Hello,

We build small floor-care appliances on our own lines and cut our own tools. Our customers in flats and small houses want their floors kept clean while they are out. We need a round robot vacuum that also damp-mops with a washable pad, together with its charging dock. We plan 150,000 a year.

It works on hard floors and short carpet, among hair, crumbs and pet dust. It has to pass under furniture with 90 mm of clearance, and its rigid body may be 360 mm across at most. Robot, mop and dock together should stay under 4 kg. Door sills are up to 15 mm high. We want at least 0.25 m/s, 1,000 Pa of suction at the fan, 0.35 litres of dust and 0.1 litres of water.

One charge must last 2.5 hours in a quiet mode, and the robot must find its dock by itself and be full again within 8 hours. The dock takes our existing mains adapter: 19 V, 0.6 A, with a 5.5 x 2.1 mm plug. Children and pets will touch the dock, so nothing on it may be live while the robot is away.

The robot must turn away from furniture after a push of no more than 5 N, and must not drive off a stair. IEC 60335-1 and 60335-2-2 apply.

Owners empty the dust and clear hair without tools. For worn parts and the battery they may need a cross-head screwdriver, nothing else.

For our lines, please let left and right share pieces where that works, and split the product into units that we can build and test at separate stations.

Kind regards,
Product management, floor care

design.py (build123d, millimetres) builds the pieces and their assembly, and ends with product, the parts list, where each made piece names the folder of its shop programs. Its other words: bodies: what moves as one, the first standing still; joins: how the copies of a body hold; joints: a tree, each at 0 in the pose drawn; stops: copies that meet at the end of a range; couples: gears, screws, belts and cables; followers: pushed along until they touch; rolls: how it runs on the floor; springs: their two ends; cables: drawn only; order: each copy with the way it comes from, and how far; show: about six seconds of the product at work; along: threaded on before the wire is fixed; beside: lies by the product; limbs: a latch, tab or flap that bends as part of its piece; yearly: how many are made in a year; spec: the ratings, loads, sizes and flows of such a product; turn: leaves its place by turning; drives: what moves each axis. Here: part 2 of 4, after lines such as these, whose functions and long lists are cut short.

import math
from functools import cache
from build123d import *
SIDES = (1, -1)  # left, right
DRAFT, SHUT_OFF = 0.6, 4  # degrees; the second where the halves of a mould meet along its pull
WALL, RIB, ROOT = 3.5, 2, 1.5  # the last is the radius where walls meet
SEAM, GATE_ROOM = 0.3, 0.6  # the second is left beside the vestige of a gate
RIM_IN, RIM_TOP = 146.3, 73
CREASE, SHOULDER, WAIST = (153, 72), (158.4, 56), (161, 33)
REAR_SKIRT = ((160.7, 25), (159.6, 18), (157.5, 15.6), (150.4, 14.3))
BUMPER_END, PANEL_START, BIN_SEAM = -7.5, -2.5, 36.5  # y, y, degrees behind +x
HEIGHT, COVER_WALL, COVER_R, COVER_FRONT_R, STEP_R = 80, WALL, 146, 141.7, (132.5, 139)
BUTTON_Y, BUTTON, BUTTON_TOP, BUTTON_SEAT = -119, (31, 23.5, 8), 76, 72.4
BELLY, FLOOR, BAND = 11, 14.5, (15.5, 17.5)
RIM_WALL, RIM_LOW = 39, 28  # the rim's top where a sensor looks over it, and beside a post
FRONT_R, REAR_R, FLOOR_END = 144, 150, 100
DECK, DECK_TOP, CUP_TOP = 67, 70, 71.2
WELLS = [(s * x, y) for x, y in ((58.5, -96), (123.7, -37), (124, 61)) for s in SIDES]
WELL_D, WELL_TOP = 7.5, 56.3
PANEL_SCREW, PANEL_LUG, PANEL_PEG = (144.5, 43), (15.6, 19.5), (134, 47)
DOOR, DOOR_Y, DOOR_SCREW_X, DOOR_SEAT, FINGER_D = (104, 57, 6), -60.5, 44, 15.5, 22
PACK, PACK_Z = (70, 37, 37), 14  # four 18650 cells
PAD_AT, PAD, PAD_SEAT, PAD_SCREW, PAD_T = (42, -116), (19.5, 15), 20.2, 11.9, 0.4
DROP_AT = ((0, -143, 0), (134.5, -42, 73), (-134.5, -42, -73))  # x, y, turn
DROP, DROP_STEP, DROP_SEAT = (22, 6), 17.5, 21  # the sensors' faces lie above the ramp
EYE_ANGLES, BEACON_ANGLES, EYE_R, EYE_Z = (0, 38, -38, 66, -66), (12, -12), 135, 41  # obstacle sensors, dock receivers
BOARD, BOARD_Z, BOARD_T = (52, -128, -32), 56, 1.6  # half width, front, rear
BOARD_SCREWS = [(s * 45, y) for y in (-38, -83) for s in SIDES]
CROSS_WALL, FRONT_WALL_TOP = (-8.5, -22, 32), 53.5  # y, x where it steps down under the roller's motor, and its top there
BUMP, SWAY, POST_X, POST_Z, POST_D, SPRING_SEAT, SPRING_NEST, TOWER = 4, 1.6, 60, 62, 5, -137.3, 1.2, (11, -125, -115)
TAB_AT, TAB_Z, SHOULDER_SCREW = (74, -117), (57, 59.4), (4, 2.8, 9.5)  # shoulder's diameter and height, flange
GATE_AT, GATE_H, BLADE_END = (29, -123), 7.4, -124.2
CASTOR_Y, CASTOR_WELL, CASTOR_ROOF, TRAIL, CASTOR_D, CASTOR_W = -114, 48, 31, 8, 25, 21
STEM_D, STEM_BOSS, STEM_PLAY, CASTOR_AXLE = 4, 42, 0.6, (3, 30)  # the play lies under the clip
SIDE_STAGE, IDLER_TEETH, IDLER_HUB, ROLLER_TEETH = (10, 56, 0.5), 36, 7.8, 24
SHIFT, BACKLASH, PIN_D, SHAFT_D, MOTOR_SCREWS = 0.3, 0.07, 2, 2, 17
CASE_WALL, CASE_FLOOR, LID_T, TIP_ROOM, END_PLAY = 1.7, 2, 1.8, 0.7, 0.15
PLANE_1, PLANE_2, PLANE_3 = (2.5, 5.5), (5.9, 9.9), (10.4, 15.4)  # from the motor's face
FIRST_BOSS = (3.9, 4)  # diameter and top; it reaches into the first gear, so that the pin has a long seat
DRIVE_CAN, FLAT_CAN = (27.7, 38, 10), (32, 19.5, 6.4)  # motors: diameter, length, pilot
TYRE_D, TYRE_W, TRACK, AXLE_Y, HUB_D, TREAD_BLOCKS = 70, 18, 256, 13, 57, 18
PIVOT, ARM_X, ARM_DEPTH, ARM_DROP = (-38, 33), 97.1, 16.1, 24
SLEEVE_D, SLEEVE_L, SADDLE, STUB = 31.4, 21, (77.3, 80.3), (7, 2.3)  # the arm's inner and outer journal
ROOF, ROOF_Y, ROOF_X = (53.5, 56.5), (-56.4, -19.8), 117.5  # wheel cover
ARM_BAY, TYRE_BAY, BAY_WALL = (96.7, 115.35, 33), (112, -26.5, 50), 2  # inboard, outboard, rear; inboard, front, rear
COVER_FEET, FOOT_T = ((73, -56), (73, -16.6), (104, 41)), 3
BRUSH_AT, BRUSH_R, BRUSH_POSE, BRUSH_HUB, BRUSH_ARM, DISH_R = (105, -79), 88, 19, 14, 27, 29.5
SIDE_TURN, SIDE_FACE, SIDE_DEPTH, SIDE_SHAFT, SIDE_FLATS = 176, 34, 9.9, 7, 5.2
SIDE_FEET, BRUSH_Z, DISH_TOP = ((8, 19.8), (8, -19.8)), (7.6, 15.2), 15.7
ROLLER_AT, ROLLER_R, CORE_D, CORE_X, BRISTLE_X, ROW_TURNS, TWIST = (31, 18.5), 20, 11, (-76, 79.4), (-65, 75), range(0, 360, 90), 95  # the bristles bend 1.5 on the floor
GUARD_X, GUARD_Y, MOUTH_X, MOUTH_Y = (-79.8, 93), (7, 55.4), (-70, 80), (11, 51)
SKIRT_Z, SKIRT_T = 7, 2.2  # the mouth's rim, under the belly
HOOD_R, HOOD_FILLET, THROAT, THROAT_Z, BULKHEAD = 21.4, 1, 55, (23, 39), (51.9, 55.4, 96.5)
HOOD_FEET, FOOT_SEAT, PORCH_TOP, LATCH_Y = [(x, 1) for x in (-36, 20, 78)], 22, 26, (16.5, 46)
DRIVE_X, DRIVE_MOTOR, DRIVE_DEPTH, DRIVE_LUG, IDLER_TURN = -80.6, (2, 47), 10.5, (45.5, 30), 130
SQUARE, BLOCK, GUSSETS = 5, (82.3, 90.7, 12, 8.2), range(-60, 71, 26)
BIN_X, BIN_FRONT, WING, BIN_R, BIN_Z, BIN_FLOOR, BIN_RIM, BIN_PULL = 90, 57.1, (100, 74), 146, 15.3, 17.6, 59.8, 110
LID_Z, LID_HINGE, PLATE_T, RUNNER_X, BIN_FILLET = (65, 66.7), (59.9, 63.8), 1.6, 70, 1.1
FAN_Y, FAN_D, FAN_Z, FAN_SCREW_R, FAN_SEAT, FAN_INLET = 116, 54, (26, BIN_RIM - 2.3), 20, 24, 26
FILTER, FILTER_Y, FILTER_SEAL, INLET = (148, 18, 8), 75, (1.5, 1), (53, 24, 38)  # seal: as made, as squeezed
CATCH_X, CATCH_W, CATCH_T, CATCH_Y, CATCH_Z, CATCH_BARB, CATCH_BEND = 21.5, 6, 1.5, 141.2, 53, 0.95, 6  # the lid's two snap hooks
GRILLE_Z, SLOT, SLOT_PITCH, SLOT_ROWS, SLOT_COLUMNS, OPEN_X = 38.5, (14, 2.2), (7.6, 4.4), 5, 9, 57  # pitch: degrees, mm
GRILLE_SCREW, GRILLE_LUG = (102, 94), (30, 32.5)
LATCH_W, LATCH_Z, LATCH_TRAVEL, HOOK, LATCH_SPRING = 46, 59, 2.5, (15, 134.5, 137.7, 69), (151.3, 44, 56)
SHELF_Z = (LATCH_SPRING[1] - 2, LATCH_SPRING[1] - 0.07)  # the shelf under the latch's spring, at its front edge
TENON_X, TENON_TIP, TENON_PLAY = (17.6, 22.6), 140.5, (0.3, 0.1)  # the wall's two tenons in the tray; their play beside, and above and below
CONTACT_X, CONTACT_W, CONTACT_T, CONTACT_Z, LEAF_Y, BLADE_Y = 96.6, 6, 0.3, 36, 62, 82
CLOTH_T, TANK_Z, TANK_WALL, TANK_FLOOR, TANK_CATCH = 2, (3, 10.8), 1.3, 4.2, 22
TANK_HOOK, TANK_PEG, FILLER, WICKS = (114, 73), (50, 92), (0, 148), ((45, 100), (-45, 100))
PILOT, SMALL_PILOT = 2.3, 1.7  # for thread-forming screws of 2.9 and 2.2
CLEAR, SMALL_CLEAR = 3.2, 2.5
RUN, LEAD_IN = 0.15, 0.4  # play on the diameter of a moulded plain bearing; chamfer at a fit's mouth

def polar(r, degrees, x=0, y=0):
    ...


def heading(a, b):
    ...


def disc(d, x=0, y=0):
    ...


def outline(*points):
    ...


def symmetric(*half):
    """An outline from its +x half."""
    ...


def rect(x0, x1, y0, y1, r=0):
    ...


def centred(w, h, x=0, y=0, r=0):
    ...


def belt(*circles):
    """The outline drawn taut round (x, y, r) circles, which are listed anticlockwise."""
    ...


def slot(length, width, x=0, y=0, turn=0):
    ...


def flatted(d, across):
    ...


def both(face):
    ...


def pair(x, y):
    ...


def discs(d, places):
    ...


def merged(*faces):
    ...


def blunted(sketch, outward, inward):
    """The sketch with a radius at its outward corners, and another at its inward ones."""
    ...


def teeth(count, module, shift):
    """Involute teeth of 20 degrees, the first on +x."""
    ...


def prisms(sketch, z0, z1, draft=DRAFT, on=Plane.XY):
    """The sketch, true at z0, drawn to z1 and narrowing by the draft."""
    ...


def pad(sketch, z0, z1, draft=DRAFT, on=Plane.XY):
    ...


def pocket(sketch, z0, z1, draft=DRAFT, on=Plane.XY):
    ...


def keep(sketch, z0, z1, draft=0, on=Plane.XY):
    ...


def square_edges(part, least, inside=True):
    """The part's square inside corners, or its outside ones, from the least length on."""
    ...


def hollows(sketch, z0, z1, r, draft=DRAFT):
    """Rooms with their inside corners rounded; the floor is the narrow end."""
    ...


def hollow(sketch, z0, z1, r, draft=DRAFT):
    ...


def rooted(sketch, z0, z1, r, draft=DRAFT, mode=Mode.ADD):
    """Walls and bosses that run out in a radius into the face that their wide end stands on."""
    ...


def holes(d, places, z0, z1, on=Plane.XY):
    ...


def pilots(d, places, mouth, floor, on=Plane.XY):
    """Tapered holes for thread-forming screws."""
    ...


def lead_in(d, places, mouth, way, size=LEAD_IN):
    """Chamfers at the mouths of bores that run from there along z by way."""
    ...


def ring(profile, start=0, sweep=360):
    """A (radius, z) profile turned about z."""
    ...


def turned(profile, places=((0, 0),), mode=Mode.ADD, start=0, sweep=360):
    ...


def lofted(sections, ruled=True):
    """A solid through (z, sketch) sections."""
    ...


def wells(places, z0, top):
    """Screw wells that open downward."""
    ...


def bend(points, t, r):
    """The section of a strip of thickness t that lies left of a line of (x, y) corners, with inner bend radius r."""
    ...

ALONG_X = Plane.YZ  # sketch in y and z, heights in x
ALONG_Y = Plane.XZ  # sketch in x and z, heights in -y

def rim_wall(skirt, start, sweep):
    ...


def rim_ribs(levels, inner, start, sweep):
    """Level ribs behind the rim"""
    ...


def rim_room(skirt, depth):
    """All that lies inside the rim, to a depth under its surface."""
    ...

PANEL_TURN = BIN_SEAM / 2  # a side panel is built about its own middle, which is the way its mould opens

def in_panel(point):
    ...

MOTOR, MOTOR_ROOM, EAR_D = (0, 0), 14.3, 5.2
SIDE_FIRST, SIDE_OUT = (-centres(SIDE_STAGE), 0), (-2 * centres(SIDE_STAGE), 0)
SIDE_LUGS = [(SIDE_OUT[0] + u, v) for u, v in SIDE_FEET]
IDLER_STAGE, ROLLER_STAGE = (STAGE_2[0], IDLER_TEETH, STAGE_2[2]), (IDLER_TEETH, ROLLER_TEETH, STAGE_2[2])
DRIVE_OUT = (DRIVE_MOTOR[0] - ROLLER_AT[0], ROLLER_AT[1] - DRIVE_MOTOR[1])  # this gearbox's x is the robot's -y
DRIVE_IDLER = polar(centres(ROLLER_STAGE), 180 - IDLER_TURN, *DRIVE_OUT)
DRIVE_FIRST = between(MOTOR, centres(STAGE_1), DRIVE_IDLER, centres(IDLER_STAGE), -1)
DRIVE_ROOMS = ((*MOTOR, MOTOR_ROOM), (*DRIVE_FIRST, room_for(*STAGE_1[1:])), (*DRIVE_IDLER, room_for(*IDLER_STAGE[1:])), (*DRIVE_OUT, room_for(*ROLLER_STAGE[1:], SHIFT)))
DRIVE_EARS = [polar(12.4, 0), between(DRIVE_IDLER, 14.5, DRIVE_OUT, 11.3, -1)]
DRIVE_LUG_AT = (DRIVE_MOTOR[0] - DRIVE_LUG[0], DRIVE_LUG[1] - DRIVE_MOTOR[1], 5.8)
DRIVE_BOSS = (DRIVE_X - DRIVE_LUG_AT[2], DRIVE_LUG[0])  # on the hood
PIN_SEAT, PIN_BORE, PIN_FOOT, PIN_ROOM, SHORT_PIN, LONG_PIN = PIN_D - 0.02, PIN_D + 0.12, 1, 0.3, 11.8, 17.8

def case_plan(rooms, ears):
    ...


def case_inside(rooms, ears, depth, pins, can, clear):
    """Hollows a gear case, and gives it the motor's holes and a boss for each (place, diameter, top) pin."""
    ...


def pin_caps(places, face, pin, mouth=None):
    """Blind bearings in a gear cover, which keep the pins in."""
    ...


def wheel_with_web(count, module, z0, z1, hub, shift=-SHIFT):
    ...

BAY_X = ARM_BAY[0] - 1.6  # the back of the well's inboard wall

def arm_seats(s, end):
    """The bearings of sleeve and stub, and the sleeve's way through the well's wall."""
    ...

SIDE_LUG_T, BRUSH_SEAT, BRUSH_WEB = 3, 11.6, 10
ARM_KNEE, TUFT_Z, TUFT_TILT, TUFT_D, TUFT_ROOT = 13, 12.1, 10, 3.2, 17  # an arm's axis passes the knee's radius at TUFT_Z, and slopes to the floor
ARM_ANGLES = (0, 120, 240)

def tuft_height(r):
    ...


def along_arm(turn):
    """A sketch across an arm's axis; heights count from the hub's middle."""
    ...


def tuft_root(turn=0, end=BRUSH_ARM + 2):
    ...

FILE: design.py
def make_brush_hub():
    low, top = BRUSH_Z
    with BuildPart() as hub:
        turned([(3.4, low), (7, low), [11.6, low + 1.4], (BRUSH_HUB, TUFT_Z), (BRUSH_HUB - 0.2, top), (0, top), (0, BRUSH_WEB), (3.3, BRUSH_WEB)], start=30)
        for turn in ARM_ANGLES:
            pad(disc(5.9), ARM_KNEE - 0.6, BRUSH_ARM, 0.8, along_arm(turn))
        for end in (low + 1.5, top - 1.5):
            pad(belt((-9, 0, 4.6), (-17, 0, 1.8)), TUFT_Z, end, 15)  # pointed lug
        pocket(disc(2 * BRUSH_HUB - 4) - disc(10.4), top, TUFT_Z - 0.8, 1)
        pocket(flatted(SIDE_SHAFT, SIDE_FLATS + 0.15), top, BRUSH_SEAT)
        pocket(flatted(SIDE_SHAFT + 2 * LEAD_IN, SIDE_FLATS + 0.15 + 2 * LEAD_IN), top, top - LEAD_IN - 0.1, 45)
        holes(CLEAR, [MOTOR], low, top)
        add([tuft_root(turn) for turn in ARM_ANGLES], mode=Mode.SUBTRACT)
    return hub.part


def make_tuft():
    """Straight, its tip would lie 2.7 under the floor, which bends it up."""
    start, waist, strands, fan = BRUSH_ARM + 0.5, 52, 9, 14.5
    tips = []
    for k in range(strands):
        y = fan * ((k + 0.5) / strands - 0.5)
        tips += [(BRUSH_R - 1 - k % 3 * 0.7, y - 0.5), (BRUSH_R - 1 - k % 3 * 0.7, y + 0.5), (waist + k % 2 * 8, (y + fan / strands / 2) * (0.36 + k % 2 * 0.15))]
    with BuildPart() as tuft:
        pad(outline((start, -1.7), (waist, -2.6), *tips[:-1], (waist, 2.6), (start, 1.7)), 0, BRUSH_Z[1], 0)
        root, middle = tuft_height(start), tuft_height(waist) + 0.4
        keep(outline((start, root - 1.7), [waist, middle - 1.4], (BRUSH_R, 0), (BRUSH_R, 1.8), [waist, middle + 1.4], (start, root + 1.7)), -fan, fan, on=ALONG_Y)
        add(tuft_root(end=start + 0.8))
    return tuft.part


# Main roller; core, shaft, block and bristles are built along z, which is the robot's x

ROD_D, ROD_X, SPIGOT_END = 5, (-69, 89), -11
HOOD_X, PORCH_X = (MOUTH_X[0] - 2.4, MOUTH_X[1] + 2.2), (GUARD_X[0] - 0.5, GUARD_X[1])
GUARD_TOP = FLOOR - 0.2


def make_drive_case():
    x, y, z = DRIVE_LUG_AT
    with BuildPart() as case:
        pad(case_plan(DRIVE_ROOMS, DRIVE_EARS), DRIVE_DEPTH, 0)
        pad(rect(x - 4, DRIVE_IDLER[0], y - 0.03, y + 2.6), DRIVE_DEPTH, 1.5, 0.5)
        pocket(disc(CLEAR, x, z), -y - 4, -y + 1, 0, ALONG_Y)
        case_inside(DRIVE_ROOMS, DRIVE_EARS, DRIVE_DEPTH, [(DRIVE_FIRST, *FIRST_BOSS), (DRIVE_IDLER, 3.9, PLANE_2[0] - END_PLAY)], DRIVE_CAN, CLEAR)
        pad(disc(10.6, *DRIVE_OUT), 0, -2.2, 0)  # pilot, in the hood's end wall
        rooted(disc(10.4, *DRIVE_OUT), CASE_FLOOR, PLANE_2[0] - END_PLAY, CASE_WALL / 2, 1)
        holes(SIDE_SHAFT + RUN, [DRIVE_OUT], -3, DRIVE_DEPTH)
        lead_in(SIDE_SHAFT + RUN, [DRIVE_OUT], PLANE_2[0] - END_PLAY, -1)
    return case.part


def make_drive_cover():
    with BuildPart() as cover:
        pad(case_plan(DRIVE_ROOMS, DRIVE_EARS), DRIVE_DEPTH, DRIVE_DEPTH + LID_T, 0)
        pad(disc(4.2, *DRIVE_IDLER), DRIVE_DEPTH, PLANE_2[1] + END_PLAY, 0)  # bears the idler inside its gate
        pin_caps([DRIVE_FIRST], DRIVE_DEPTH, SHORT_PIN)
        pin_caps([DRIVE_IDLER], DRIVE_DEPTH, SHORT_PIN, PLANE_2[1] + END_PLAY)
        holes(SMALL_CLEAR, DRIVE_EARS, DRIVE_DEPTH, DRIVE_DEPTH + LID_T)
    return cover.part


def make_idler():
    with BuildPart() as gear:
        wheel_with_web(*IDLER_STAGE[1:], *PLANE_2, IDLER_HUB)
        holes(PIN_BORE, [MOTOR], *PLANE_2)
        for face, way in zip(PLANE_2, SIDES):
            lead_in(PIN_BORE, [MOTOR], face, way, 0.3)
    return gear.part


def make_roller_gear():
    with BuildPart() as gear:
        pad(teeth(*ROLLER_STAGE[1:], SHIFT), *PLANE_2, 0)
        pad(disc(SIDE_SHAFT), DRIVE_DEPTH - END_PLAY, -2.4, 0)
        pad(centred(SQUARE, SQUARE, r=1.2), -2.4, SPIGOT_END + 6, 0)
        pad(centred(SQUARE, SQUARE, r=1.2), SPIGOT_END + 6, SPIGOT_END, 5)  # tapers, so that the roller goes on end first
        pocket(disc(3.2), DRIVE_DEPTH, -7)
    return gear.part


def make_roller_core():
    (start, end), r = CORE_X, CORE_D / 2
    flange = lambda x: [(r, x), (8.5, x + 0.1), (8.5, x + 1.9), (r, x + 2)]
    with BuildPart() as core:
        turned([(0, start), (r - 0.1, start - 0.06), (r, start + 1), *flange(MOUTH_X[0] + 0.6), *flange(end - 2)[:3], (3.7, end), (3.7, BLOCK[0] - 0.3), (0, BLOCK[0] - 0.26)])
        pocket(centred(SQUARE + RUN, SQUARE + RUN, r=1), start - 1, ROD_X[0], 0.5)
        holes(ROD_D, [MOTOR], *ROD_X)
    return core.part


def make_roller_shaft():
    with BuildPart() as shaft:
        pad(disc(ROD_D), *ROD_X, 0)
    return shaft.part


@cache
def make_bristle_row():
    count, (start, end) = 39, BRISTLE_X
    with BuildPart() as row:
        tufts = []
        for k in range(count):
            f = 2 * k / (count - 1) - 1
            spoke = Plane(origin=(0, 0, start + (end - start) * k / (count - 1)), x_dir=(0, 0, 1), z_dir=(*polar(1, TWIST * abs(f)), 0))
            tufts += prisms(disc(2.2), CORE_D / 2 - 1, ROLLER_R, -2.8, spoke) + prisms(centred(4.1, 2.8), CORE_D / 2 - 1, CORE_D / 2 + 0.9, 0, spoke)
        add(tufts)
        holes(CORE_D + 0.06, [MOTOR], *CORE_X)
    return row.part


def row_on_floor(turn):
    """One of the two rows that the floor bends as the roller stands; the bent tips are left off"""
    with BuildPart() as row:
        add(make_bristle_row().rotate(Axis.Z, turn))
        keep(rect(-2 * ROLLER_R, 2 * ROLLER_R, -ROLLER_AT[1], 2 * ROLLER_R), *CORE_X)
    return row.part


def make_bearing_block():
    start, end, wide, high = BLOCK
    with BuildPart() as block:
        pad(centred(wide, high, r=3), start, end)
        holes(ROD_D + RUN, [MOTOR], start, ROD_X[1] + 0.3)
        lead_in(ROD_D + RUN, [MOTOR], start, 1)
    return block.part


def hood_section(r):
    (y, z), lean = ROLLER_AT, 0.12
    return outline((y - r - lean, FLOOR - 1), (y - r, z), list(polar(r, 135, y, z)), (y, z + r), (GUARD_Y[1] + 3, z + r), (GUARD_Y[1] + 3, FLOOR - 1))


def arch(width, y, top, lean=1):
    """A notch in the y-z plane that opens downward and ends round."""
    return belt((y, top - width / 2, width / 2), (y, 0, width / 2 + (top - width / 2) * math.sin(math.radians(lean))))


def pilot_notch():
    """In the hood's end wall, for the gearbox's pilot."""
    y, z = ROLLER_AT
    return prisms(arch(10.8, y, z + 5.4, SHUT_OFF), PORCH_X[0] - 5, PORCH_X[0] + 3, 0, ALONG_X)[0]


def hood_room():
    """The roller's chamber, and its throat to the bin."""
    _, rear, reach = BULKHEAD
    with BuildPart() as room:
        pad(rect(MOUTH_X[0] - 0.3, MOUTH_X[1] + 0.2, 0, rear - 2.2), FLOOR, HEIGHT)
        keep(hood_section(HOOD_R), -reach, reach, on=ALONG_X)
        fillet([edge for edge in square_edges(room.part, 1, False) if edge.center().Z > FLOOR + 0.1], HOOD_FILLET)
        pad(rect(-THROAT, THROAT, rear - 8, rear + 2), FLOOR, ROLLER_AT[1] + HOOD_R, SHUT_OFF)
    return room.part


def make_roller_hood():
    (y, z), (front, rear, reach) = ROLLER_AT, BULKHEAD
    edge, room = y - HOOD_R - WALL - 0.1, hood_room()
    with BuildPart() as gussets:  # back the bulkhead, which the bin's gasket presses on
        pad([rect(x - 1.2, x + 1.2, y - 8, front + 1) for x in GUSSETS], z + HOOD_R, DECK)
        keep(outline((y - 8, z + HOOD_R), (front + 1, z + HOOD_R), (front + 1, DECK - 1), (y - 8, z + HOOD_R + WALL + 2)), -reach, reach, on=ALONG_X)
    with BuildPart() as hood:
        pad(rect(*HOOD_X, 0, rear - 1), FLOOR, HEIGHT)
        keep(hood_section(HOOD_R + WALL), -reach, reach, on=ALONG_X)
        pad(rect(-reach, reach, front, rear), FLOOR, DECK)
        add(gussets.part)
        fillet(square_edges(hood.part, 5), HOOD_FILLET)
        pad([rect(PORCH_X[0], HOOD_X[0] + 1.5, edge, rear), rect(HOOD_X[1] - 1.5, PORCH_X[1], edge, rear)], FLOOR, PORCH_TOP)
        pad([f for x, fy in HOOD_FEET for f in (disc(10.4, x, fy), rect(x - 0.9, x + 0.9, fy, y - HOOD_R + 2))], FLOOR, FOOT_SEAT + 2, 1)
        pad([disc(6.4, *DRIVE_BOSS), rect(DRIVE_BOSS[0] - 1, DRIVE_BOSS[0] + 1, DRIVE_BOSS[1], rear - 1)], FLOOR, DRIVE_LUG[1])
        pilots(PILOT, [DRIVE_BOSS], DRIVE_LUG[1], FLOOR + 1.6)
        pocket(discs(6.8, HOOD_FEET), FLOOR, FOOT_SEAT)
        holes(CLEAR, HOOD_FEET, FOOT_SEAT, PORCH_TOP)
        add(room, mode=Mode.SUBTRACT)
        bays = (PORCH_X[0] + 2, HOOD_X[0]), (HOOD_X[1], PORCH_X[1] - 2)
        pocket([rect(*xs, *ys, HOOD_FILLET) for xs in bays for ys in ((edge + WALL + 0.2, y - 8.4), (y + 8.4, front - 0.2))], FLOOR, PORCH_TOP)
        pocket(rect(BLOCK[0] - 0.25, BLOCK[1] + 0.25, y - BLOCK[2] / 2 - 0.2, y + BLOCK[2] / 2 + 0.2), FLOOR, z + BLOCK[3] / 2 + 0.05)
        pocket(centred(2.4, BLOCK[2] + 2 * GATE_ROOM + 0.2, BLOCK[0] + 1, y, 0.3), FLOOR, z + 1.5)  # for the block's gate
        pocket(arch(CORE_D + 1, y, z + CORE_D / 2 + 0.5), PORCH_X[0] + 2, MOUTH_X[0] + 1, 0, ALONG_X)
        add(pilot_notch(), mode=Mode.SUBTRACT)
        pocket(arch(8, y, z + 4), MOUTH_X[1] - 1, BLOCK[0], 0, ALONG_X)
    return hood.part


BARB = (0.75, 0.73)  # depth, and height of its tip over the catch


def hook(root, top, face, way, y, width):
    """A snap hook that rises from root. Its barb lies just over top and points along way; the barb's back slopes at 45 degrees, so that a firm pull frees it."""
    depth, tip = BARB
    corners = ((-1.5, root), (0, root), (-0.13, top - 0.15), (depth, top + tip), (depth - 0.02, top + tip + 0.4), (-0.4, top + 3.6), (-1.3, top + 3.6))
    profile = outline(*((face + way * out, z) for out, z in corners))
    return prisms(profile, -y - width, -y + width, 0, ALONG_Y)[0] & prisms(centred(12, width, face, y), root, top + 4)[0]


GUARD_HOOKS = [(PORCH_X[s > 0] - s * 2.15, s, y) for s in SIDES for y in LATCH_Y]
RAMP_LEAN, LIP = 30, (MOUTH_X[1] - MOUTH_X[0] - 1, 15, 1)
LIP_Z = LIP[1] / 2 * math.cos(math.radians(RAMP_LEAN))  # its middle; its edge lies on the floor


def ramp_y(z):
    return MOUTH_Y[1] + (z - BELLY) * math.tan(math.radians(RAMP_LEAN))


def mouth_plan(z, wall=0):
    spread = (z - SKIRT_Z) * math.tan(math.radians(1)) + wall
    return z, rect(MOUTH_X[0] - spread, MOUTH_X[1] + spread, MOUTH_Y[0] - spread, ramp_y(z) + wall)


def make_roller_guard():
    (y, z), rear = ROLLER_AT, GUARD_Y[1]
    with BuildPart() as ramp:
        pad(rect(-THROAT + 0.3, THROAT - 0.3, MOUTH_Y[1] - 1, rear - 0.35), GUARD_TOP, THROAT_Z[0])
        keep(rect(-THROAT + 0.3, THROAT - 0.3, 0, 2 * rear), GUARD_TOP, THROAT_Z[0], SHUT_OFF)  # its ends lean as the throat's do
        keep(outline((ramp_y(GUARD_TOP), GUARD_TOP), (rear, GUARD_TOP), (rear, THROAT_Z[0]), (rear - 1.6, THROAT_Z[0])), -THROAT, THROAT, on=ALONG_X)
    with BuildPart() as guard:
        pad(rect(*GUARD_X, *GUARD_Y, 1.5), GUARD_TOP, BELLY, 3)
        add(lofted([mouth_plan(SKIRT_Z, SKIRT_T - 0.7), mouth_plan(BELLY, SKIRT_T + 0.4)]))
        pad([rect(*xs, GUARD_Y[0] + 0.5, rear - 2) for xs in ((GUARD_X[0] + 0.5, MOUTH_X[0]), (MOUTH_X[1], GUARD_X[1] - 0.5))], BELLY, BELLY - 0.6, 45)  # end bars
        add(lofted([mouth_plan(SKIRT_Z), mouth_plan(GUARD_TOP)]), mode=Mode.SUBTRACT)
        add(ramp.part)
        pocket(disc(CORE_D + 1, y, z), GUARD_X[0] - 1, MOUTH_X[0] + 1, 0, ALONG_X)
        add([hook(GUARD_TOP, PORCH_TOP + 0.05, face, way, hy, 7) for face, way, hy in GUARD_HOOKS])
    return guard.part


def make_scraper_lip():
    with BuildPart() as lip:
        pad(centred(*LIP[:2], r=1), 0, LIP[2], 0)
    return lip.part


# Chassis


def side_frame(s):
    """Where a side gearbox sits: its output over the brush, its motor inboard, shaft down."""
    turn = 90 + s * (SIDE_TURN - 90)
    return Location(Plane(origin=(*polar(-SIDE_OUT[0], turn, s * BRUSH_AT[0], BRUSH_AT[1]), SIDE_FACE), x_dir=(*polar(1, turn), 0), z_dir=(0, 0, -1)))


SIDE_BOSSES = [tuple((side_frame(s) * Pos(x, y)).position)[:2] for s in SIDES for x, y in SIDE_LUGS]
SIDE_SEAT = SIDE_FACE - SIDE_DEPTH - LID_T
AIMS = EYE_ANGLES + BEACON_ANGLES
EYES = [polar(EYE_R, a - 90) for a in AIMS]
EYE_FOOT, EYE_BODY, BEACON_BODY = 1.5, (16, 3, 8.5, 9), (11, 3, 11, 9)  # width, rear, front, height
PAD_BOSSES = [(x, y + way * PAD_SCREW) for x, y in pair(*PAD_AT) for way in SIDES]
DOOR_SCREWS = pair(DOOR_SCREW_X, DOOR_Y)
LEAD_HOLE, LEAD_ROOF, NICHE = (-16, -37.6), 47, (-22, 30, -42.4, -33.2)  # niche for the battery's plug and slack lead
INLINE, PACK_PAD = (10, 6, 25), (60, 30, 1.5)  # the plug, and the foam under the pack
INLINE_Z, DOOR_PLATE = LEAD_ROOF - INLINE[2] - 0.05, BELLY + 2


WALL_RIM = DECK - 0.4  # the rim stands just under the upper shell


def drop_slots(longer, wider):
    return [slot(DROP[0] + longer, DROP[1] + wider, *place) for place in DROP_AT]


def chassis_plan(inset=0):
    step = PANEL_START + 0.2 + inset
    return merged(disc(2 * (FRONT_R - inset)) & rect(-200, 200, -200, step), disc(2 * (REAR_R - inset)) & rect(-200, 200, step, FLOOR_END + 3 * inset))


def along_seam(r, ahead):
    """A point at radius r, so far ahead of the radial seam between side panel and bin."""
    return polar(ahead, BIN_SEAM - 90, *polar(r, BIN_SEAM))


def bay_plan():
    return symmetric((BIN_X, WING[1]), along_seam(math.hypot(*WING), 0.6), along_seam(200, 0.6), (BIN_X, 200))


def seam_walls(r):
    return both(outline(along_seam(126, 0.6), along_seam(126, 3.4), along_seam(r, 3.4), along_seam(r, 0.6)))


def lug_notch(more=0):
    x, y = in_panel(PANEL_SCREW)
    return both(rect(x - 4 - more, x + 9, y - 4.3 - more, y + 4.3 + more).rotate(Axis.Z, PANEL_TURN))


def door_plan(more=0):
    return centred(DOOR[0] + 2 * more, DOOR[1] + 2 * more, 0, DOOR_Y, DOOR[2] + more)

def chassis_tub():
    """Floor and rim."""
    rim = blunted(chassis_plan(), 0, ROOT)
    plan = merged(*rim, *drop_slots(6.4, 6.4))
    pad(plan, BAND[0], BELLY, 20)
    pad(plan, *BAND, 0)
    pad(rim, BAND[1], WALL_RIM)
    hollow(chassis_plan(WALL).cut(*seam_walls(200)), FLOOR, DECK, ROOT, -DRAFT)
    pocket(bay_plan(), FLOOR, DECK, -DRAFT)
    pocket(drop_slots(6, 9), DROP_SEAT, DECK, -DRAFT)
    pocket(discs(35.5, pair(*BRUSH_AT)), SIDE_SEAT - 0.5, DECK, -DRAFT)
    pocket([centred(22, 20, 0, -FRONT_R).rotate(Axis.Z, a) for a in EYE_ANGLES], RIM_WALL, DECK, -DRAFT)
    pocket(both(rect(GATE_AT[0] - 8, POST_X - 10, -FRONT_R - 1, TOWER[1])), RIM_WALL, DECK, -DRAFT)
    pocket(both(rect(POST_X - 11, TAB_AT[0] + 8, -FRONT_R, TOWER[2] + 3)) + both(centred(14, 18, REAR_R).rotate(Axis.Z, heading((0, 0), WELLS[-2]))), RIM_LOW, DECK, -DRAFT)
    pocket(both(centred(14, 16, *polar(REAR_R - 2, heading((0, 0), PANEL_PEG)))), DECK - 4, DECK, -DRAFT)
    foot, inner, back = FLOOR - 0.5, FRONT_R - WALL + 0.15, FRONT_R - 2
    turned([(FRONT_R - 11, foot), (back, foot), (back, DROP_SEAT - 1), (inner, DROP_SEAT - 1), (inner, BAND[1] - 0.5, 2.5)], start=195, sweep=150)
    cove = ring([(inner - 3, foot), (back, foot), (back, DROP_SEAT - 0.5), (inner, DROP_SEAT - 0.5), (inner, DISH_TOP + 2.15, ROOT), (inner - 3, DISH_TOP + 2.15)], 180, 180)
    add([cove & top for top in prisms(discs(43, pair(*BRUSH_AT)), BELLY, RIM_WALL)])
    humps = ring([(0, FLOOR - 0.5), (DISH_R + 3, FLOOR - 0.5), (DISH_R - 1.5, 17.2), (22, DISH_TOP + 2.2), (0, DISH_TOP + 2.2)], start=135)
    add([humps.translate((x, y, 0)) & prisms(disc(2 * FRONT_R - 2), 0, RIM_WALL, 0)[0] for x, y in pair(*BRUSH_AT)])
    pad(drop_slots(6.2, 6.2), FLOOR, BAND[1], 0)
    pad(drop_slots(4.4, 4.4), BAND[1], DROP_SEAT)


def chassis_underside():
    """The ramp at the front, the lanes in it that lead the dock's contacts to the pads, and the dishes of the side brushes."""
    lane = outline((-FRONT_R, BELLY - 0.4), (PAD_AT[1] - 11.2, BELLY - 0.4), (-FRONT_R, BAND[0] - 0.4))
    add([prisms(lane, -BIN_X, BIN_X, 0, ALONG_X)[0] & one for one in prisms([centred(PAD[0] + 12, 40, *p) for p in pair(PAD_AT[0], -135)], BELLY - 1, BAND[0], 3)], mode=Mode.SUBTRACT)
    turned([(FRONT_R - 10, BELLY - 0.4), (REAR_R + 2, BELLY - 0.4), (REAR_R + 2, BAND[0] - 0.3), (FRONT_R + 1, BAND[0] - 0.3)], mode=Mode.SUBTRACT, start=195, sweep=150)
    turned([(0, BELLY - 1), (0, DISH_TOP), (22, DISH_TOP, 12), (DISH_R - 2.5, 14.7, 2), (DISH_R + 0.6, BELLY - 1)], pair(*BRUSH_AT), Mode.SUBTRACT, start=135)


def chassis_bulkheads():
    """The rear one ties the wheel wells, bears the upper shell and shuts the roller's bay off. The front one carries the castor's load to the screw wells.
    Those between them take the bumper's blows, and stay the board's posts and the arms' saddles; the right one turns in ahead of the roller's motor"""
    (rear, step, low), (side, _), (well, front), (foot, tie), half = CROSS_WALL, BOARD_SCREWS[0], WELLS[0], COVER_FEET[0], WALL / 2
    run = lambda x0, x1, y0, y1: rect(x0 - half, x1 + half, y0 - half, y1 + half)
    turn = rear - 2 * WALL
    back, right = run(step, BAY_X - 2.5, rear, rear), (run(-side, -side, front, turn), run(-side, step, turn, turn), run(step, step, turn, rear))
    tower = centred(TOWER[0] + 0.9, TOWER[2] - TOWER[1] + 0.9, POST_X, sum(TOWER[1:]) / 2, 1.9), rect(POST_X, TAB_AT[0], TAB_AT[1] - 1.35, TAB_AT[1] + 1.35)
    net = merged(back, run(-well, well, front, front), run(side, side, front, rear), *right, *both(merged(run(POST_X, POST_X, TOWER[2] + 1, front), *tower).face()))
    rooted([rect(-BAY_X - 0.8, BAY_X + 0.8, rear - half, rear + half), *both(run(side, foot - WALL, tie, tie))], FLOOR, low, ROOT)
    rooted(blunted(net, 0, ROOT + 0.1), FLOOR, FRONT_WALL_TOP, ROOT)
    pad(back, FLOOR - 0.1, DECK)
    decks = (DOOR_SEAT + WALL, both(centred(WALL - 0.3, DOOR[1], side, DOOR_Y)) + both(rect(side, 62, tie - half + 0.15, tie + half - 0.15))), (CASTOR_ROOF + WALL, centred(26, WALL - 0.6, 0, front))
    for z, walls in decks:  # the walls run out in a radius on the decks that they cross, too
        rooted(walls, z, z + 2, ROOT)


def chassis_bays():
    """Castor well, battery bay, screw wells and the walls round wheels and bin."""
    rooted(disc(CASTOR_WELL + 4.6, 0, CASTOR_Y), FLOOR, CASTOR_ROOF + WALL, ROOT)
    rooted(disc(STEM_D + 4.4, 0, CASTOR_Y), CASTOR_ROOF + WALL, STEM_BOSS, ROOT)
    fingers = pair(DOOR[0] / 2, DOOR_Y)
    rooted(blunted(merged(door_plan(2.5), *discs(FINGER_D + 4.4, fingers)), 0, 2), FLOOR, DOOR_SEAT + WALL, ROOT, 3)
    rooted(centred(PACK[0] + 9.4, PACK[1] + 9, 0, DOOR_Y, 5.4), DOOR_SEAT + WALL, PACK_Z + PACK[2] + 2.9, ROOT)
    left, right, front, rear = NICHE
    pad(rect(left - 3, right + 3, front - 3, rear + 3, 4), DOOR_SEAT, LEAD_ROOF + 3)
    pad(discs(7, BOARD_SCREWS), DOOR_SEAT, BOARD_Z)
    pad(discs(6.4, DOOR_SCREWS), DOOR_SEAT, DOOR_SEAT + 10.5)
    chassis_bulkheads()
    hollow(disc(CASTOR_WELL, 0, CASTOR_Y), BELLY, CASTOR_ROOF, ROOT)
    hollow(merged(door_plan(0.3), *discs(FINGER_D, fingers)), BELLY, DOOR_SEAT, 1, 1)
    hollow(centred(PACK[0] + 2.8, PACK[1] + 2.4, 0, DOOR_Y, 2), DOOR_SEAT, PACK_Z + PACK[2], 1)
    pocket(rect(*NICHE, 1), DOOR_SEAT, LEAD_ROOF)
    pad(rect(LEAD_HOLE[0] + 5.6, LEAD_HOLE[0] + 7.6, rear - 4, rear + 1), LEAD_ROOF + 0.5, LEAD_ROOF - 20)  # keeps the plug upright
    pocket(discs(3.6, BOARD_SCREWS), DOOR_SEAT, BOARD_Z - 12)
    wells(WELLS, FLOOR, WELL_TOP)
    (inner, outer, end), (side, ahead, behind), (y, z), wall = ARM_BAY, TYRE_BAY, PIVOT, BAY_WALL
    well = outline(
        (BAY_X, y - 1), (inner, y - 1), (inner, ahead + 2), (outer, ahead + 2), (outer, y - 5), (ROOF_X + 0.6, y - 5), (ROOF_X + 0.6, ahead - wall), (FRONT_R - 4.5, ahead - wall),
        (FRONT_R - 4.5, behind + wall), (side - wall, behind + wall), (side - wall, end + wall), (BAY_X, end + wall),
    )
    rooted(blunted(both(well.cut(rect(inner + 2, 150, ahead + 4, end - 2), rect(side + 2, 150, 0, behind - 2))), 0, 1.1), FLOOR, z, 1)
    pad(both(rect(BAY_X + 0.5, outer + 1, y - 0.9, y + 0.9)), FLOOR, z - MOTOR_ROOM - CASE_WALL - 0.5, 0)  # dam under the arm's hub
    pad(both(rect(BIN_X + 0.4, BIN_X + 3.1, BULKHEAD[1] + 0.4, WING[1] - 0.6)) + seam_walls(REAR_R - 0.4), FLOOR, DECK)
    pad(both(rect(RUNNER_X + 1.3, RUNNER_X + 3.3, BIN_FRONT, FLOOR_END - 2)), FLOOR, BIN_Z - 0.1, 0)  # rails for the bin


def chassis_mounts():
    """Posts, bosses and saddles"""
    width, front, rear = TOWER
    pad(both(rect(POST_X - width / 2, POST_X + width / 2, front, rear, 1.5)), DECK, FLOOR - 0.1, -DRAFT)
    hollow(both(rect(POST_X - width / 2 + 1.8, POST_X + width / 2 - 1.8, front + 2.6, rear - 1.8)), DECK, FLOOR + 0.8, 1)
    pocket([belt((x, z, 3.7), (x, DECK + 3, 3.9)) for x, z in pair(POST_X, POST_Z)], -front + 1, -front - SPRING_NEST, 0, ALONG_Y)  # nests of the springs
    pad(both(rect(POST_X + width / 2 - 0.5, TAB_AT[0], TAB_AT[1] - RIB / 2, TAB_AT[1] + RIB / 2)), TAB_Z[0] - 0.1, FLOOR - 0.1, -DRAFT)  # bear the bumper's tabs
    y, z = PIVOT
    rooted(both(rect(*SADDLE, y - 18, y + 18)), z, FLOOR, ROOT, -DRAFT)
    add([seat for s in SIDES for seat in arm_seats(s, ROOF_X)], mode=Mode.SUBTRACT)
    for turn in AIMS:  # two cheeks behind each sensor set its aim
        rear, foot = EYE_BODY[1] - 0.1, CASTOR_ROOF + 1 if turn == 0 else FLOOR - 0.1
        tee = symmetric((5.2, -EYE_R - rear), (5.2, 1.6 - EYE_R - rear), (2.35, 1.6 - EYE_R - rear), (2.35, -EYE_R))
        pad(tee.rotate(Axis.Z, turn), EYE_Z, foot, -DRAFT)
        pad([f.rotate(Axis.Z, turn) for f in both(rect(3.2, 5.2, -EYE_R - rear, 1.6 - EYE_R - rear))], EYE_Z, EYE_Z + 3, 0)
    large = [([p for foot in COVER_FEET for p in pair(*foot)], z), (HOOD_FEET, FOOT_SEAT)]
    small = [(SIDE_BOSSES, SIDE_SEAT), (EYES[1:], EYE_Z), (PAD_BOSSES, PAD_SEAT), (pair(CONTACT_X, LEAF_Y), CONTACT_Z), (pair(*TAB_AT), TAB_Z[0] - 0.1)]
    tops = [(p, top, 6.2, PILOT) for places, top in large for p in places] + [(p, top, 4.6, SMALL_PILOT) for places, top in small for p in places]
    deepest = lambda p: DISH_TOP + 1 if min(math.dist(p, c) for c in pair(*BRUSH_AT)) < DISH_R + 3 else FLOOR - 0.7
    add([prisms(disc(d, *p), top, FLOOR - 0.1, -DRAFT)[0] for p, top, d, _ in tops] + prisms(disc(4.6, *EYES[0]), EYE_Z, CASTOR_ROOF + 1, -DRAFT))
    add([prisms(disc(pilot + 0.04, *p), top, max(top - 5.5 * pilot, deepest(p)))[0] for p, top, _, pilot in tops], mode=Mode.SUBTRACT)
    pilots(SMALL_PILOT, EYES[:1], EYE_Z, CASTOR_ROOF + 2)
    pad(discs(3.6, pair(3.5, BUTTON_Y - 3.5)), BOARD_Z, CASTOR_ROOF + 1, -DRAFT)  # bear the board under the button
    pad(rect(DRIVE_X + 19, DRIVE_X + 19 + RIB, CROSS_WALL[0], DRIVE_MOTOR[0] + 2), DRIVE_MOTOR[1] - DRIVE_CAN[0] / 2 - 0.1, FLOOR - 0.1, -DRAFT)  # bears the roller's motor
    pad(both(rect(BIN_X + 2, CONTACT_X - 1.1, LEAF_Y - 1.2, LEAF_Y + 1.2)), FLOOR, CONTACT_Z - 1)
    pad(both(rect(BIN_X + 2, CONTACT_X - CONTACT_W / 2 - 0.1, LEAF_Y - 4, LEAF_Y + 3)), CONTACT_Z + 1.5, FLOOR - 0.1, -DRAFT)  # keep the leaves square
    pad(both(rect(COVER_FEET[0][0] + 1.5, SADDLE[1] - 0.5, y - 19.6, y - 16.1)), FLOOR, z - 1)
    pad(both(centred(2, 12, TANK_HOOK[0] + 1.15, TANK_HOOK[1])), FLOOR, TANK_CATCH)
    pad([f & disc(2 * REAR_R - 0.3) for f in lug_notch(1.6)], FLOOR, PANEL_LUG[1] + 2)
    pad(discs(5, pair(*PANEL_SCREW)), PANEL_LUG[1], PANEL_LUG[1] + 6.5)


def make_chassis():
    with BuildPart() as chassis:
        chassis_tub()
        chassis_bays()
        chassis_mounts()
        chassis_underside()
        outer = TRACK / 2 + TYRE_W / 2 + 1.2
        (inner, _, end), (side, front, rear) = ARM_BAY, TYRE_BAY
        wheel = outline((inner, front, 1), (outer, front, 1), (outer, rear, 1), (side, rear, 1), (side, end, 1), (inner, end, 1))
        head = merged(rect(GUARD_X[0] - 0.3, GUARD_X[1] + 0.3, GUARD_Y[0] - 0.3, GUARD_Y[1] + 0.3, 1.8), centred(27, 21, GUARD_X[0], ROLLER_AT[0], 1))
        pads = [centred(PAD[0] + 0.3, PAD[1] + 0.3, *p) for p in pair(*PAD_AT)]
        small = both(centred(2.6, 8.6, TANK_HOOK[0] - 1.2, TANK_HOOK[1])) + discs(3.3, pair(*TANK_PEG))
        pocket(both(wheel) + [head] + pads + small, BELLY - 1, FLOOR, 0)
        pocket(both(wheel), FLOOR, DECK, -DRAFT)
        pocket(centred(7, 2 * GATE_ROOM + 0.2, 0, GUARD_Y[0], 0.3), BELLY + 1.5, FLOOR, 0)  # for the guard's gate
        holes(SIDE_SHAFT + 3.9, pair(*BRUSH_AT), BELLY - 1, DISH_TOP + 3)
        pocket([centred(PAD[0] + 9, PAD[1] + 7.5, *p, 2) for p in pair(*PAD_AT)], BELLY - 1, BELLY + 0.4, 0)
        pocket(drop_slots(2.6, 1.6), BELLY - 1, DROP_STEP, 1)
        pocket(drop_slots(0.2, 0.2), DROP_STEP, CASTOR_ROOF + 3, -DRAFT)
        pocket(lug_notch(-0.1), PANEL_LUG[1], BELLY - 1, -SHUT_OFF)
        pilots(SMALL_PILOT, pair(*PANEL_SCREW), PANEL_LUG[1], PANEL_LUG[1] + 5.2)
        pocket(disc(STEM_D + RUN, 0, CASTOR_Y), STEM_BOSS, CASTOR_ROOF, -DRAFT)
        pilots(PILOT, DOOR_SCREWS, DOOR_SEAT, DOOR_SEAT + 8.7)
        pilots(PILOT, BOARD_SCREWS, BOARD_Z, BOARD_Z - 10)
        x, y = LEAD_HOLE
        pocket(merged(centred(14, 6.6, x + 17, y + 0.5, 0.6), rect(x - 3, x + 12, y - 2.4, y + 1.2, 0.6)), LEAD_ROOF - 1, BOARD_Z, -DRAFT)  # the plug passes the wide end, its lead lies in the slot
    return chassis.part


def make_battery_door():
    with BuildPart() as door:
        add(hollows(door_plan(), BELLY, DOOR_SEAT, 0.8, 1.5))  # its upper edge clears the radius of its recess
        pocket(door_plan(-1.8).cut(*discs(10, DOOR_SCREWS)), DOOR_PLATE, DOOR_SEAT, 0)
        pad(centred(1.6, 5, LEAD_HOLE[0] - 4, LEAD_HOLE[1]), DOOR_PLATE, INLINE_Z - 0.05)  # keeps the plug in its niche
        holes(6.4, DOOR_SCREWS, BELLY, DOOR_SEAT - 2)
        holes(CLEAR, DOOR_SCREWS, BELLY, DOOR_SEAT)
        pocket(centred(73, 39, 0, DOOR_Y, 1), BELLY, BELLY + 0.3, 0)  # beds of the labels
        pocket(centred(61, 29, 0, DOOR_Y, 1), BELLY, BELLY + 0.55, 0)
    return door.part


def make_battery_pad():
    with BuildPart() as foam:
        pad(centred(*PACK_PAD[:2], r=3), 0, PACK_PAD[2], 0)
    return foam.part


PAD_BEND, PAD_REACH = 0.5, 14.5  # inner radius, end of a flange
PAD_LINE = [(s * y, z) for s in (-1, 1) for y, z in ((PAD[1] / 2, BELLY), (PAD[1] / 2, PAD_SEAT), (PAD_REACH, PAD_SEAT))[::s]]


def make_charging_pad():
    with BuildPart() as contact:
        pad(bend(PAD_LINE, PAD_T, PAD_BEND), -PAD[0] / 2, PAD[0] / 2, 0, ALONG_X)
        holes(SMALL_CLEAR, [(0, s * PAD_SCREW) for s in SIDES], BELLY, PAD_SEAT + 1)
    return contact.part


# Castor, about its swivel axis

CUP_FOOT, CUP_ROOF, STEM_HEAD, STEM_GROOVE = 9, 26.2, (7, 1.3), (3.2, STEM_BOSS + STEM_PLAY, 0.65)


def make_castor_cup():
    r, top, axle = CASTOR_WELL / 2 - 1.8, CASTOR_ROOF - 0.8, CASTOR_D / 2
    bay = lambda more: rect(-CASTOR_W / 2 - 0.6 - more, CASTOR_W / 2 + 0.6 + more, TRAIL - axle - 1.2 - more, r + 5, 2 + more)
    with BuildPart() as room:
        turned([(0, CUP_FOOT + 1.6), (14.4, CUP_FOOT + 1.6), [18.9, 15], (r - 1.8, 22), (r - 1.6, top), (0, top)], start=-90)
        hollow(bay(1.7), 0, CUP_ROOF + 1.7, 2.7)
        pocket(centred(2 * r, 7, 0, TRAIL), 0, axle + 3.4)
        pocket(disc(STEM_D + 3.6), 0, top + 1)
    with BuildPart() as flutes:
        pad([centred(1.6, 15, x, -16) for x in (-8, 0, 8)], CUP_FOOT - 1, 21)
        turned([(0, CUP_FOOT + 0.5), (14.8, CUP_FOOT + 0.5), [19.9, 14.5], (r - 0.7, 22), (0, 22)], mode=Mode.SUBTRACT, start=90)
    with BuildPart() as cup:
        turned([(0, CUP_FOOT), (15, CUP_FOOT), [20.3, 14.2], (r - 0.2, 22), (r, top), (0, top)], start=-90)
        add(room.part, mode=Mode.SUBTRACT)
        hollow(bay(0), CUP_FOOT - 1, CUP_ROOF, 1)
        add(flutes.part, mode=Mode.SUBTRACT)
        pad(disc(STEM_D + 2.8), top, CASTOR_ROOF, 0)  # thrust ring
        holes(STEM_D - 0.05, [(0, 0)], CUP_ROOF, CASTOR_ROOF)
        pocket(disc(CASTOR_AXLE[0] - 0.05, TRAIL, axle), -r, r, 0, ALONG_X)
    return cup.part


def make_castor_roller():
    r, half = CASTOR_D / 2, CASTOR_W / 2
    with BuildPart() as roller:
        turned([(0, -half), (r - 2.4, -half), [r, 0], (r - 2.4, half), (0, half)])
        for s in SIDES:
            pocket(disc(2 * r - 7.6) - disc(7.4), s * half, s, 0.8)
            pocket(disc(CASTOR_AXLE[0] + RUN), 0, s * half, -DRAFT)
    return roller.part


STEM_TOP = STEM_GROOVE[1] + 2.4


def make_castor_stem():
    r, (groove, low, wide) = STEM_D / 2, STEM_GROOVE
    with BuildPart() as stem:
        turned([
            (0, CUP_ROOF - STEM_HEAD[1]), (STEM_HEAD[0] / 2, CUP_ROOF - STEM_HEAD[1], 0.3), (STEM_HEAD[0] / 2, CUP_ROOF, 0.2), (r, CUP_ROOF),
            (r, low), (groove / 2, low), (groove / 2, low + wide), (r, low + wide), (r, STEM_TOP - 0.4), (r - 0.4, STEM_TOP), (0, STEM_TOP),
        ])
    return stem.part


# Bin

FAN_SCREWS = [polar(FAN_SCREW_R, a, 0, FAN_Y) for a in (90, 210, 330)]
WALL_TOP, PLATE_TOP = LID_Z[0] - 0.05, BIN_RIM + PLATE_T
LID_LAND, LID_GASKET_T, DUCT_BAND = PLATE_TOP + 2.7, 4, 4.1  # the lid's gasket seals the clean air, and presses the filter plate onto the tray
OUTLET = (15, FAN_Z[0], 39)  # half width, bottom, top
FILTER_COLLAR, FILTER_FLANGE, MESH_T = 3, 2, 0.3


def bin_plan(front=BIN_FRONT, r=BIN_R):
    return symmetric((BIN_X, front), (BIN_X, WING[1], 1), WING, polar(200, BIN_SEAM), (BIN_X, 200)) & disc(2 * r)


def fan_well(more=0):
    r = FAN_D / 2 + 0.5 + more
    return belt((0, FAN_Y, r), (0, 200, r))


def dust_room(inset=0):
    return (rect(-BIN_X + 2.6 + inset, BIN_X - 2.6 - inset, BIN_FRONT + 2.3 + inset, 200, 2) & disc(2 * (BIN_R - 2.3 - inset))) - fan_well(2.3 + inset)


def seam_fin(r, more=0):
    return both(outline(along_seam(140, more), along_seam(r, more), along_seam(r, -2.6 - more), along_seam(140, -2.6 - more)))


def tenon_sections(beside=0, above=0):
    """The bin wall's tenons run on from the latch's shelf, and take the thumb's push into the tray."""
    return both(rect(TENON_X[0] - beside, TENON_X[1] + beside, SHELF_Z[0] - above, SHELF_Z[1] + above))


def tray_openings():
    """The inlet from the roller, the fan's outlet, the windows that the lid's hooks catch in, and those for the wall's tenons."""
    inlet = prisms(rect(-INLET[0], INLET[0], *INLET[1:], 3), -BIN_FRONT + 0.5, -BIN_FRONT - 2.4, 1, ALONG_Y)
    outlet = prisms(rect(-OUTLET[0], OUTLET[0], *OUTLET[1:], 2), -BIN_R - 0.5, -BIN_R + 3.3, 1, ALONG_Y)
    windows = both(centred(CATCH_W + 1, 4, CATCH_X, CATCH_Z - 2)) + tenon_sections(*TENON_PLAY)
    return inlet + outlet + prisms(windows, -CATCH_Y, -BIN_R - 0.5, -1, ALONG_Y)


def catch_strikes():
    """Flats inside the rear wall, for the lid's hooks; their tops slope back as a lead-in."""
    face = CATCH_Y + 0.2
    side = outline((face - 0.4, BIN_FLOOR - 0.1), (BIN_R, BIN_FLOOR - 0.1), (BIN_R, BIN_RIM), (face + 0.9, BIN_RIM), (face, CATCH_Z + 0.5))
    strip = prisms(both(centred(CATCH_W + 4, 20, CATCH_X, CATCH_Y)), BIN_FLOOR - 0.1, BIN_RIM)
    return [prisms(side, -BIN_X, BIN_X, 0, ALONG_X)[0] & one & prisms(disc(2 * BIN_R - 2), BIN_Z, BIN_RIM, 0)[0] for one in strip]


def make_bin_tray():
    inside = disc(2 * (BIN_R - 2.3))
    with BuildPart() as tray:
        pad(bin_plan(), BIN_Z, WALL_TOP)
        pad(seam_fin(153.9), BIN_Z, BIN_RIM)
        pocket(rect(-BIN_X + 2.2, BIN_X - 2.2, 0, 200), BIN_RIM, WALL_TOP, -DRAFT)
        wing = outline((BIN_X + 0.4, WING[1] + 2.6), (WING[0] - 0.9, WING[1] + 2.6), along_seam(190, -2.6), (BIN_X + 0.4, 190)) & inside
        hollow([dust_room(), fan_well() & inside, *both(wing.faces()[0])], BIN_FLOOR, WALL_TOP, BIN_FILLET, -DRAFT)
        pad(both(rect(RUNNER_X - 1, RUNNER_X + 1, BIN_FRONT + 0.3, 122, 0.9)), BIN_Z, FLOOR, 0)
        rooted(discs(10.6, FAN_SCREWS), BIN_FLOOR, FAN_SEAT, BIN_FILLET)
        pocket(discs(6.8, FAN_SCREWS), BIN_Z, FAN_SEAT - 2)
        holes(CLEAR, FAN_SCREWS, BIN_Z, FAN_SEAT)
        pocket(both(rect(BIN_X + 3, GRILLE_SCREW[0] + 5, GRILLE_SCREW[1], 130)), GRILLE_LUG[0] - 0.4, WALL_TOP, -DRAFT)
        pocket(both(centred(CONTACT_W + 0.6, 6, CONTACT_X, WING[1] + 1)), CONTACT_Z - 0.8, WALL_TOP, -0.5)
        rooted(discs(6.2, pair(*GRILLE_SCREW)), GRILLE_LUG[0], BIN_FLOOR, BIN_FILLET, -DRAFT)
        rooted(discs(4.6, pair(CONTACT_X, BLADE_Y)), CONTACT_Z, BIN_FLOOR, BIN_FILLET, -DRAFT)
        pilots(PILOT, pair(*GRILLE_SCREW), GRILLE_LUG[0], BIN_FLOOR)
        pilots(SMALL_PILOT, pair(CONTACT_X, BLADE_Y), CONTACT_Z, CONTACT_Z - 9)
        pad(both(rect(BIN_X - 2.2, BIN_X - 0.55, BIN_FRONT + 0.6, LID_HINGE[0] + 4)), WALL_TOP - 0.5, LID_Z[1], 0)  # ears for the lid's pins
        add(catch_strikes())
        add(tray_openings(), mode=Mode.SUBTRACT)
        pocket(disc(PIN_SEAT, *LID_HINGE), -BIN_X, BIN_X, 0, ALONG_X)
    return tray.part


def filter_plan(more=0):
    return centred(FILTER[0] + 2 * more, FILTER[1] + 2 * more, r=1 + more)


def make_filter_plate():
    seat = lambda more: filter_plan(FILTER_SEAL[1] + more).translate((0, FILTER_Y, 0))
    notch = CATCH_X + CATCH_W / 2 + 1
    with BuildPart() as plate:
        pad((rect(-BIN_X + 2.5, BIN_X - 2.5, BIN_FRONT + 0.7, 200, 1) & disc(2 * BIN_R - 1.4)) - symmetric((HOOK[0] + 2, HOOK[1] - 1.5), (notch, CATCH_Y - 3.5), (notch, 200)), BIN_RIM, PLATE_TOP, 0)
        pad(blunted(dust_room(-0.2), BIN_FILLET + 0.4, 0)[0] - dust_room(1), BIN_RIM, BIN_RIM - 2, 0)  # lip in the dust room
        pad(seat(1.1), BIN_RIM, BIN_RIM - FILTER_COLLAR, 0)  # collar for the filter's seal
        pad(both(centred(16, 1.4, 70, 114)), PLATE_TOP, LID_Z[0] - 0.4, 1)  # tabs to lift it by
        pocket(seat(0), BIN_RIM - FILTER_COLLAR, PLATE_TOP, -DRAFT)
        pocket(seat(0.5), PLATE_TOP, PLATE_TOP - 0.6, 45)
        holes(FAN_INLET, [(0, FAN_Y)], BIN_RIM - 2, PLATE_TOP)
        pocket(both(rect(BIN_X - 7, BIN_X, BIN_FRONT, LID_HINGE[0] + 1)), PLATE_TOP - 0.6, PLATE_TOP, 0)  # clear the lid's lugs
    return plate.part


def duct_corners(more):
    """The way of the clean air under the lid, from the filter to the fan."""
    half, front, rear = FILTER[0] / 2 + 2.6 + more, FILTER_Y - FILTER[1] / 2 - 2.4 - more, FILTER_Y + FILTER[1] / 2 + 7 + more
    side = [(half, front, 2 + more), (half, rear, 2 + more), (FAN_INLET / 2 + 8 + 0.7 * more, FAN_Y + FAN_INLET / 2 - 0.2 + more, 6 + more)]
    return side + [(-x, y, r) for x, y, r in side[::-1]]


def duct_band():
    return outline(*duct_corners(DUCT_BAND)) - outline(*duct_corners(0))


def lid_hooks():
    """Each bends with 5 N; together they hold 25 N, three times the gasket's push."""
    tip, back, low = CATCH_Y + CATCH_BARB, CATCH_Y - CATCH_T, CATCH_Z - 3.2
    side = outline((back - 0.15, LID_Z[0]), (back + 0.1, low), (CATCH_Y - 0.4, low), (tip - 0.02, CATCH_Z - 1.05), (tip, CATCH_Z - 0.65), (CATCH_Y, CATCH_Z + 0.15), (CATCH_Y + 0.13, LID_Z[0]))
    return [prisms(side, -BIN_X, BIN_X, 0, ALONG_X)[0] & one for one in prisms(both(centred(CATCH_W, 10, CATCH_X, CATCH_Y)), LID_Z[0], low)]


def make_bin_lid():
    (y, z), edge = LID_HINGE, BIN_X - 2.6
    with BuildPart() as lid:
        pad(bin_plan(y - 1.5, BIN_R - 0.2).cut(*both(rect(edge, BIN_X + 1, 0, y + 6))), *LID_Z, 0)
        pad(duct_band(), LID_Z[0], LID_LAND, 1)
        pad(both(centred(1.2, FILTER[1] + 2.6, FILTER[0] / 4, FILTER_Y + 0.6)), LID_Z[0], PLATE_TOP + 1.1, 1)  # keep the filter down
        lug = outline((y - 2.3, LID_Z[1]), (y - 2.25, z), [y, z - 2.25], (y + 2.25, z), (y + 2.3, LID_Z[1]))
        add([prisms(lug, s * (edge - 5), s * edge, 0, ALONG_X)[0] & prisms(centred(3.6, 10, s * (edge - 1.8), y), LID_Z[1], BIN_RIM)[0] for s in SIDES])
        pocket(disc(PIN_D + 0.2, y, z), -BIN_X, BIN_X, 0, ALONG_X)
        add(lid_hooks())
        pocket(rect(-HOOK[0] - 2, HOOK[0] + 2, HOOK[1] - 1, HOOK[2] + 1.3, 1), *LID_Z, 0)
    return lid.part


def grille_slots():
    """Rows of slots in brick bond: (sketch, open)."""
    slots = []
    for row in range(SLOT_ROWS):
        count = SLOT_COLUMNS + row % 2
        for column in range(count):
            turn = math.radians((column - (count - 1) / 2) * SLOT_PITCH[0])
            x, z = WAIST[0] * math.sin(turn), GRILLE_Z + (row - (SLOT_ROWS - 1) / 2) * SLOT_PITCH[1]
            slots.append((slot(SLOT[0] * math.cos(turn), SLOT[1], x, z), abs(x) > OPEN_X))
    return slots


LATCH_SKIRT, LATCH_EAR = (20.5, 48, 152.4), (26, 3)  # half width, bottom, rear; reach, height
LATCH_R = BIN_R - 0.4  # the skirt's front bears on the tray's rim, so that the hook keeps the bin on its gasket


def fin_notches():
    return both(outline((117.5, 80), (118, 96), (122.7, 96.3), (125.2, 93), (126, 80)))


def latch_notch():
    half = LATCH_W / 2 + SEAM
    return prisms(rect(-half, half, LATCH_Z - LATCH_TRAVEL - 0.05, HEIGHT + 20, 0.4), -WAIST[0], -135, -DRAFT, ALONG_Y)[0]

def make_bin_wall():
    half, (_, shelf, _) = LATCH_W / 2 + SEAM, LATCH_SPRING
    with BuildPart() as inner:
        rim_ribs([51], BIN_R + 0.6, BIN_SEAM + 2, 176 - 2 * BIN_SEAM)
        pocket(rect(-half - 8, half + 8, shelf, LATCH_Z), -140, -170, DRAFT, ALONG_Y)
        pad(both(rect(GRILLE_SCREW[0] - 4.5, GRILLE_SCREW[0] + 4.3, GRILLE_LUG[0] + 0.08, GRILLE_LUG[1] - 0.08)), -GRILLE_SCREW[1] + 4.5, -135, -DRAFT, ALONG_Y)
        holes(CLEAR, pair(*GRILLE_SCREW), 0, HEIGHT)
        guide, low = LATCH_SKIRT[0] + 0.3, LATCH_Z - LATCH_TRAVEL - 0.05
        cradle = rect(-guide - 1.8, guide + 1.8, SHELF_Z[0], low - 0.2) - rect(-guide, guide, SHELF_Z[1], HEIGHT)
        pad([cradle, *both(rect(half + 0.3, LATCH_EAR[0] + 2, LATCH_Z + LATCH_EAR[1] + 0.03, LATCH_Z + LATCH_EAR[1] + 2))], -RIM_IN - 0.3, -165, -0.5, ALONG_Y)
        pad(both(rect(guide - 1.9, guide + 0.5, shelf - 1, low - 0.4)), -LATCH_SKIRT[2] - 0.2, -165, -0.5, ALONG_Y)  # back the latch's skirt
        tenons = prisms(tenon_sections(), -RIM_IN - 0.3, -TENON_TIP, DRAFT, ALONG_Y)
        add([tenon.chamfer(LEAD_IN, None, tenon.faces().sort_by(Axis.Y)[0].edges()) for tenon in tenons])
        add(rim_room(REAR_SKIRT, 1), mode=Mode.INTERSECT)
    with BuildPart() as dents:
        pad([f for f, is_open in grille_slots() if not is_open], -140, -170, 0, ALONG_Y)
        add(rim_room(REAR_SKIRT, 0.8), mode=Mode.SUBTRACT)
    with BuildPart() as wall:
        rim_wall(REAR_SKIRT, BIN_SEAM + 0.06, 180 - 2 * BIN_SEAM - 0.12)
        rim_ribs([23.5], BIN_R + 0.6, BIN_SEAM + 2, 176 - 2 * BIN_SEAM)
        add(dents.part, mode=Mode.SUBTRACT)
        pocket([f for f, is_open in grille_slots() if is_open], -115, -170, 0, ALONG_Y)
        add(latch_notch(), mode=Mode.SUBTRACT)
        pocket(fin_notches(), BELLY, BIN_Z + 6, 0)
        add(inner.part)
    return wall.part
